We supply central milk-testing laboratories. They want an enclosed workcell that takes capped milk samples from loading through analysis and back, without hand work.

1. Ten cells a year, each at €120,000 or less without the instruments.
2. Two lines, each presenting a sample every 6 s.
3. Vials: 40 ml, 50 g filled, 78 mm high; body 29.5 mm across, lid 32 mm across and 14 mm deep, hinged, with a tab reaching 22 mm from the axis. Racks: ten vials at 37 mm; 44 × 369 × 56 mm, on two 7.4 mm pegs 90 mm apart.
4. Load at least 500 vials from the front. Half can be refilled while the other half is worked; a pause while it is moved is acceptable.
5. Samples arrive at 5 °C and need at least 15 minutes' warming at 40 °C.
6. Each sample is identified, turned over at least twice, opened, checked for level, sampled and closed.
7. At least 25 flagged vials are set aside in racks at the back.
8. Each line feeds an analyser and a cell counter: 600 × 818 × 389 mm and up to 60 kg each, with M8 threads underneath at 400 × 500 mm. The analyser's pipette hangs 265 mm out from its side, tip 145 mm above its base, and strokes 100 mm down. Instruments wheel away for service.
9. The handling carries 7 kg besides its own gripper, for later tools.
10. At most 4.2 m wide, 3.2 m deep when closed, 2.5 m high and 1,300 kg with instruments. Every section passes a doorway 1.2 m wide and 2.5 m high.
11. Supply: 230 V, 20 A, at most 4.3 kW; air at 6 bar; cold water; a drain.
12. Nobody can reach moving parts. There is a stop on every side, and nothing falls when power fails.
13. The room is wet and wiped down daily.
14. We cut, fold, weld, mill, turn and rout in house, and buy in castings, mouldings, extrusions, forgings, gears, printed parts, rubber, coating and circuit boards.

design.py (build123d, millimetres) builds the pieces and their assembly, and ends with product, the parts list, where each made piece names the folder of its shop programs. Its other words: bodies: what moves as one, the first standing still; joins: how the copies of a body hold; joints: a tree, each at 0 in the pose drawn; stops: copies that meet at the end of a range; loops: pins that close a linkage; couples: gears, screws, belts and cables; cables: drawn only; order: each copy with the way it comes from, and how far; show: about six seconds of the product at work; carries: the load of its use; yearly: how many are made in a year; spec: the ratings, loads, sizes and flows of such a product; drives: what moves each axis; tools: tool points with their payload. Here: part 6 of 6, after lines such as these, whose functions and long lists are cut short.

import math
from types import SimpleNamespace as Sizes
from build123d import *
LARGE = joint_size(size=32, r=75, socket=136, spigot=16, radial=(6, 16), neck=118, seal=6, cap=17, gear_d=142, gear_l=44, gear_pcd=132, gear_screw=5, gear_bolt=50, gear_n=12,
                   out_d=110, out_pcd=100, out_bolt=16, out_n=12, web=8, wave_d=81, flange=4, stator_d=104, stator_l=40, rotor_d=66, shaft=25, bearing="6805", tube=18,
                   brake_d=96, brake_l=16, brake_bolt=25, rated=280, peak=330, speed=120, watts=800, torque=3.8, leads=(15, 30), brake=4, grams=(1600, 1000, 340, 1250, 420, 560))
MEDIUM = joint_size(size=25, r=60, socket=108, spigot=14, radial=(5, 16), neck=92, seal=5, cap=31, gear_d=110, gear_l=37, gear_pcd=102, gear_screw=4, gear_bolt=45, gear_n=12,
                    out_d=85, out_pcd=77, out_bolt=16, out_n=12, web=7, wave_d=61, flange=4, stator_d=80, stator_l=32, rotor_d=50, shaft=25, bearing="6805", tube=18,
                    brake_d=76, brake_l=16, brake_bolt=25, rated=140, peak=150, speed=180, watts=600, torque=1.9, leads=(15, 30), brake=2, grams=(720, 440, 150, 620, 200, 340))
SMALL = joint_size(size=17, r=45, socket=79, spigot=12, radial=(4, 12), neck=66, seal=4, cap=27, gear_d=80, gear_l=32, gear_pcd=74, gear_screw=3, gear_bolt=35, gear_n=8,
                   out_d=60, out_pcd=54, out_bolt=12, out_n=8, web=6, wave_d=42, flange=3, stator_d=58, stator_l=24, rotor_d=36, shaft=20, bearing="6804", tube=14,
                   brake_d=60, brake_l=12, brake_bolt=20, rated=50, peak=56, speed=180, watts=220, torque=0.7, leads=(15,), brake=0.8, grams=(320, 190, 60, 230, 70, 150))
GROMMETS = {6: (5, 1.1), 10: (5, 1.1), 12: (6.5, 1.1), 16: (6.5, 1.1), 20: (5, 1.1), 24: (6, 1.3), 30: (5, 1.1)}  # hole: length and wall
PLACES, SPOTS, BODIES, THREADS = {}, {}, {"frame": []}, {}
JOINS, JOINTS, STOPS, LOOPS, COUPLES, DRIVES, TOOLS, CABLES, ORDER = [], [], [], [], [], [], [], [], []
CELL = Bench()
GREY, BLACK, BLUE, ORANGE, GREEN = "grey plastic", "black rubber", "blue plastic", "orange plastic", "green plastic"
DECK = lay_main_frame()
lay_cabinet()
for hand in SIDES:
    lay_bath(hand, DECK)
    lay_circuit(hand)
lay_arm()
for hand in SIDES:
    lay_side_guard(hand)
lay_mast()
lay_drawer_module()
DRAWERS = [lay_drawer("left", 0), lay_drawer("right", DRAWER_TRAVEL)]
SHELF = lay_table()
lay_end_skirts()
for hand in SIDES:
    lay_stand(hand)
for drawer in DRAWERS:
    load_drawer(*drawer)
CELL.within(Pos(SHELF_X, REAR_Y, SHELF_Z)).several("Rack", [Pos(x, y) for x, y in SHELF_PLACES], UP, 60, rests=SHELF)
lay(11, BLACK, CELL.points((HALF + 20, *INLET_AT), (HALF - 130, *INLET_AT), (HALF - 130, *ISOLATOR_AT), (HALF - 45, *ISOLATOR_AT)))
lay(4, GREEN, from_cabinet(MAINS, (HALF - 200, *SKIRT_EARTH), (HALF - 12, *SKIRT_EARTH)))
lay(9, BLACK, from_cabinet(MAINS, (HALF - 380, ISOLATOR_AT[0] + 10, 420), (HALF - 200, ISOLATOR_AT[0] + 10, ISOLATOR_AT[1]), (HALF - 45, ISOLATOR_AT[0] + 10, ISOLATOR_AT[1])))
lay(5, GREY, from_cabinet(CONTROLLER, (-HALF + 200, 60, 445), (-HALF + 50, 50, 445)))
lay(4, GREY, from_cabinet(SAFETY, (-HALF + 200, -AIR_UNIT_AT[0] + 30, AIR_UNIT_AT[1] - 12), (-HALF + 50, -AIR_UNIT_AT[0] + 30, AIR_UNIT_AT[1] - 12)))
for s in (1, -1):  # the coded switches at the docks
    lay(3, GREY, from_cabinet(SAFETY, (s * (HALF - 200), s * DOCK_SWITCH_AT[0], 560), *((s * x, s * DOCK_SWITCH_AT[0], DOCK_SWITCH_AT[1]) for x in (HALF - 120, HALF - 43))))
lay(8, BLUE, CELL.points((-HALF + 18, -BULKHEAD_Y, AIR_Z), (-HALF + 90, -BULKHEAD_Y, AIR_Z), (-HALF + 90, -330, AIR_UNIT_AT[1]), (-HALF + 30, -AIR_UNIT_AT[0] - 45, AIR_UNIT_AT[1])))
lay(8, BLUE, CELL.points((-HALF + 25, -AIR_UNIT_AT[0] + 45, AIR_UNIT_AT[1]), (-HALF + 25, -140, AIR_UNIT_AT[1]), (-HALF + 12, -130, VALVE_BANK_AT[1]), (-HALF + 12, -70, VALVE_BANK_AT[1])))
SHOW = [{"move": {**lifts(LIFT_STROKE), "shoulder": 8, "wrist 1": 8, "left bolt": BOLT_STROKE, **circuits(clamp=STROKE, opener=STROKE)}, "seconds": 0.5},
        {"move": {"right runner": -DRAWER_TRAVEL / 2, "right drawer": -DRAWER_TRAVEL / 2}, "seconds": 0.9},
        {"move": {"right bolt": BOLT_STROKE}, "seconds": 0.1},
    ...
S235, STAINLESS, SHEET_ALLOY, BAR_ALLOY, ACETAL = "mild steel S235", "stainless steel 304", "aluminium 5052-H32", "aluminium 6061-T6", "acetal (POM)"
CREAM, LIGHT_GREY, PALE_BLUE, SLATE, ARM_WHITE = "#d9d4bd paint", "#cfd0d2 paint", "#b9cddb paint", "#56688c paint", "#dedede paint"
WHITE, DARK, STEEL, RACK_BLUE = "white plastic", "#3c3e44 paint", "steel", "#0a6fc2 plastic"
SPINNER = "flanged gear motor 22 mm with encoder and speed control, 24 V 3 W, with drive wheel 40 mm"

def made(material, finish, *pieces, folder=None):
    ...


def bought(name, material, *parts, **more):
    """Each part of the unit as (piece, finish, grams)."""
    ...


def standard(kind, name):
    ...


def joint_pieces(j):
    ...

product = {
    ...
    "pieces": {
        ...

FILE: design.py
        **made(BAR_ALLOY, "aluminium", "Hinge sleeve"),
        **bought("guard hinge 60 x 72", "brass", ("Hinge leaf", "brass", 120), ("Hinge flap", "brass", 110)),
        **bought("magnetic guard lock 500 N with coded safety switch, 24 V 6 W", "PA6-GF30", ("Door lock", "#d8cf8a plastic", 400)),
        **bought("steel armature plate with coded actuator, for the magnetic guard lock", STEEL, ("Armature plate", "zinc steel", 260)),
        **bought("sender of a type 4 safety light curtain, 120 high, 14 mm resolution, 24 V 2 W", "aluminium", ("Curtain sender", "aluminium", 130)),
        **bought("receiver of a type 4 safety light curtain, 120 high, 14 mm resolution, 24 V 2 W", "aluminium", ("Curtain receiver", "aluminium", 130)),
        **bought("tube plug 40 x 40", "LDPE", ("Tube plug", GREY, 8)),
        **bought("RFID rack reader 24 V 4 W", "ABS", ("Rack tag reader", "#b9cddb plastic", 1400)),
        **bought("stack light 24 V 5 W", "PC", ("Stack light", "#d4d4d8 plastic", 320)),
        **bought("touchscreen 7 inch, VESA 75, 24 V 8 W", "ABS", ("Touchscreen", GREY, 700)),
        # Processing circuits
        **made(BAR_ALLOY, "aluminium", "Circuit bed", "Bed spacer", "Island cover", "Inverter neck", "Reader post", "Clamp bar"),
        **made(ACETAL, WHITE, "Lane guide", "Belt backer", "Lid lifter", "Lid press"),
        **made(ACETAL, RACK_BLUE, "Vial carrier"),
        **made(STAINLESS, STAINLESS, "Inverter shaft", "Inverter cradle", "Cradle strip", "Cradle keeper", "Station bracket", "Opener bracket", "Lid holder", "Opening rail", "Closing rail", "Tab gate"),
        **bought("self-adhesive silicone sponge pad 24 x 6", "foam", ("Clamp pad", WHITE, 1)),
        **bought(SPINNER, STEEL, ("Spinner motor", "#b8babe paint", 120), ("Spinner hub", "aluminium", 25)),
        **bought(SPINNER, "silicone", ("Spinner tyre", GREY, 5)),
        **bought("diffuse light sensor M4, 24 V 0.4 W", STAINLESS, ("Lug sensor", STAINLESS, 4)),
        **bought("light sensor M4 with background suppression, 24 V 0.4 W", STAINLESS, ("Lid sensor", STAINLESS, 4)),
        **bought("servo motor 48 V 100 W with absolute multi-turn encoder and 10:1 planetary gearbox", STEEL, ("Index servo", "black paint", 1050), ("Index servo shaft", STEEL, 60)),
        **bought("T5 timing pulley, 30 teeth, keyed bore 10", "aluminium", ("Drive pulley", "aluminium", 95)),
        **bought("T5 idler pulley, 30 teeth, with ball bearings and M8 stud", "aluminium", ("Idler stud", STEEL, 50), ("Idler wheel", "aluminium", 85)),
        **bought("T5 timing belt 16 x 1440 with 32 welded flights", "TPU", ("Flight belt", WHITE, 95)),
        **bought("gear motor 48 V 40 W with absolute multi-turn encoder, brake and 50:1 planetary gearbox", STEEL, ("Inverter gear motor", "#b8babe paint", 720), ("Inverter motor hub", STEEL, 35)),
        **bought("double-acting compact air cylinder 16 x 25 with pilot check valves and two end switches, 6 bar", "aluminium", ("Station cylinder", "aluminium", 95), ("Station piston rod", STAINLESS, 25)),
        **bought("ultrasonic level and temperature sensor 24 V 1 W", "PBT-GF30", ("Level sensor", "#d07040 plastic", 45)),
        **bought("barcode and RFID reader 24 V 5 W, with post clamp", "ABS", ("Code reader", "#d8d6d2 plastic", 900)),
        # Arm and gripper
        **made("aluminium A356", ARM_WHITE, "Shoulder housing", "Upper arm housing", "Elbow housing", "Forearm housing", "Forearm end housing", "Wrist housing"),
        **made(BAR_ALLOY, ARM_WHITE, "Arm foot", "Upper arm tube", "Forearm tube", "Tool flange"),
        **made("PA12", ARM_WHITE, "Forearm cap"),
        **made("FR4", "green plastic", "Driver board"),
        **joint_pieces(LARGE), **joint_pieces(MEDIUM), **joint_pieces(SMALL),
        **made(BAR_ALLOY, DARK, "Comb plate"),
        **made(BAR_ALLOY, "aluminium", "Centring ring", "Socket plate"),
        **made(BAR_ALLOY, DARK, "Gripper adapter"),
        **bought("keyed hybrid panel socket M22, 48 V 25 A and CAN", "brass", ("Arm socket", "nickel", 70)),
        **bought("bulkhead quick coupling M22 x 1.5 for 4 mm tube", "brass", ("Air coupling", "nickel", 70)),
        **made(STAINLESS, STAINLESS, "Gripper hanger", "Finger"),
        **bought("double-acting guided air cylinder 12 x 100 with pilot check valves and two end switches, 6 bar", "aluminium", ("Lift cylinder", DARK, 280), ("Lift rods", "#77797e paint", 140)),
        **bought("parallel gripper with air cylinder, bore 12, long jaw guides for 3 N m, two position switches, 6 bar, spring-closed, 25 N a jaw", "aluminium",
                 ("Gripper body", DARK, 85), ("Gripper jaw", STEEL, 30)),
        **bought("valve terminal with CAN node, five 5/2 and five 3/2 valves and twenty inputs, 48 V 8 W", "aluminium", ("Valve terminal", DARK, 260)),
        # Analysers and their stands
        **made(S235, SLATE, "Stand hoop", "Long brace", "Cross brace", "Shelf bearer", "Keyboard hoop", "Dock sleeve", "Dock strap", "Analyser bearer"),
        **bought("coded safety switch M18 x 1, operating distance 10 mm, 24 V 1 W", "PBT-GF30", ("Dock switch", "black plastic", 40)),
        **bought("coded actuator M18 x 1, for the safety switch at the dock", "PBT-GF30", ("Dock actuator", "black plastic", 12)),
        **bought("locknut M18 x 1", "brass", ("Dock locknut", "nickel", 14)),
        **bought("hardened clamping washer 8.4 x 23 x 4, DIN 6340", STEEL, ("Dock washer", "zinc steel", 11)),
        **bought("round tube plug 16", "TPE", ("Hoop plug", "black plastic", 2)),
        **bought("wire shelf 440 x 1560", STEEL, ("Wire shelf", SLATE, 2500)),
        **bought("braked swivel castor 100 mm with expanding stem", STEEL, ("Castor", "#7686a6 paint", 620)),
        **bought("braked swivel castor 100 mm with expanding stem", "rubber NR", ("Castor expander", BLACK, 35)),
        **bought("infrared milk analyser with motor-driven pipette at the right", STEEL, ("Right analyser", "#66789a paint", 60000), ("Right pipette", STAINLESS, 50)),
        **bought("infrared milk analyser with motor-driven pipette at the left", STEEL, ("Left analyser", "#66789a paint", 60000), ("Left pipette", STAINLESS, 50)),
        **bought("somatic cell counter", STEEL, ("Cell counter", "#66789a paint", 55000)),  # the four instruments have mains leads of their own, which are left off
        # Standard parts
        **{piece: words for hole in GROMMETS for piece, words in bought(f"cable grommet for a {hole} mm hole", "rubber NBR", (f"Grommet {hole}", BLACK, hole / 40)).items()},
        **{piece: words for m, grams in ((5, 1.5), (6, 3.5), (10, 8)) for piece, words in bought(f"rivet nut M{m} with thin head", STAINLESS, (f"Rivet nut M{m}", STAINLESS, grams)).items()},
        **standard("Cap screw", "ISO4762 "), **standard("Button screw", "ISO7380 "), **standard("Countersunk screw", "ISO10642 "),
        **standard("Nut", "ISO4032 "), **standard("Washer", "ISO7089 "), **standard("Dowel", "ISO2338 "), **standard("Bearing 6", "BEARING "),
    },
    "bodies": BODIES,
    "joins": JOINS,
    "joints": JOINTS,
    "stops": STOPS,
    "loops": LOOPS,
    "couples": COUPLES,
    "drives": DRIVES,
    "tools": TOOLS,
    # Rails
    #   230 V 20 A: mains gland, main isolator, breaker block; 3 x 2.5 mm2
    #     heater relays to the two bath heaters, 6.5 A each (8 mm grey leads); both power supplies
    #     earth (green leads): breaker block to studs of their own on the cabinet, the frame, both tanks and the switch skirt
    #   48 V 20 A, 30 A peak: power supply 48 V through the two contactors in series to the fuse block (2 x 4 mm2); the brake chopper takes what braking gives back
    #     arm, 20 A: 2 x 2.5 mm2 and the cell controller's CAN pair to the socket in the foot; from there one sleeved bundle from driver board to driver board
    #       through the six cable tubes, with three PTFE cores of 0.75 mm2 a pole, each on a contact of its own, and the CAN pair.
    #       The motors are sized by torque, and never all give it at full speed: the controller plans moves within 20 A (one size 32 joint at rated torque and full speed takes 18 A)
    #     each driver board: its stator (orange leads of 3 x 0.75 mm2; two in parallel on sizes 32 and 25, for 14.5 A rated and 17 A peak, and one on size 17, for 5 A),
    #       its brake (black lead, 0.21 A) and both encoder rings (grey lead)
    #     servo drives, 10 A each: index servos (orange 7 mm leads) and inverter gear motors (grey leads up the circuit's duct); their absolute encoders need no homing
    #     the last driver board feeds the gripper's valve terminal, which reads the switches of the lifts and grippers (grey 2.5 mm leads)
    #   24 V 10 A: power supply 24 V through the fuse block to the cell controller (6 A), the safety controller (4 A) and these (grey 3 to 6 mm leads)
    #     cell controller: pumps, fill valves, probes, spinners, lug, lid and level sensors, the station cylinders' end switches, code readers, tag reader, valve bank,
    #       touchscreen, stack light, and each analyser's data and trigger line. The belt indexes only with the lid seen popped, and the press and the pipette up
    #     safety controller: five stop buttons, three door locks, two drawer locks, two light curtains and two dock switches; out to the contactors' coils, the air unit's dump valve and the analysers,
    #       so a stop or a hand in an opening cuts the servos and lets the brakes fall in; check valves hold the clamps and the lifts, and springs keep the grippers shut
    #   Air, 6 bar: bulkhead, air unit, valve bank, and two blue tubes to each station cylinder;
    #     one blue tube to the coupling in the foot, one through the arm to the valve terminal, and from there two black tubes to each lift and one to each gripper
    #   Water: bulkhead to both fill valves (blue, 3 l/min each); each overflow (5 l/min) to a drain bulkhead of its own, and each suction fitting to its pump (black 19 mm hose);
    #     the tee, hose clips and cable ties are left off
    "cables": CABLES,
    "order": ORDER,
    "show": SHOW,
    "carries": [{"on": ["Right drawer tray-1"], "newtons": 240}],  # thirty full racks, and a hand on them
    "spec": {"grams": 1080000, "volts": 230, "watts": 4300},
}
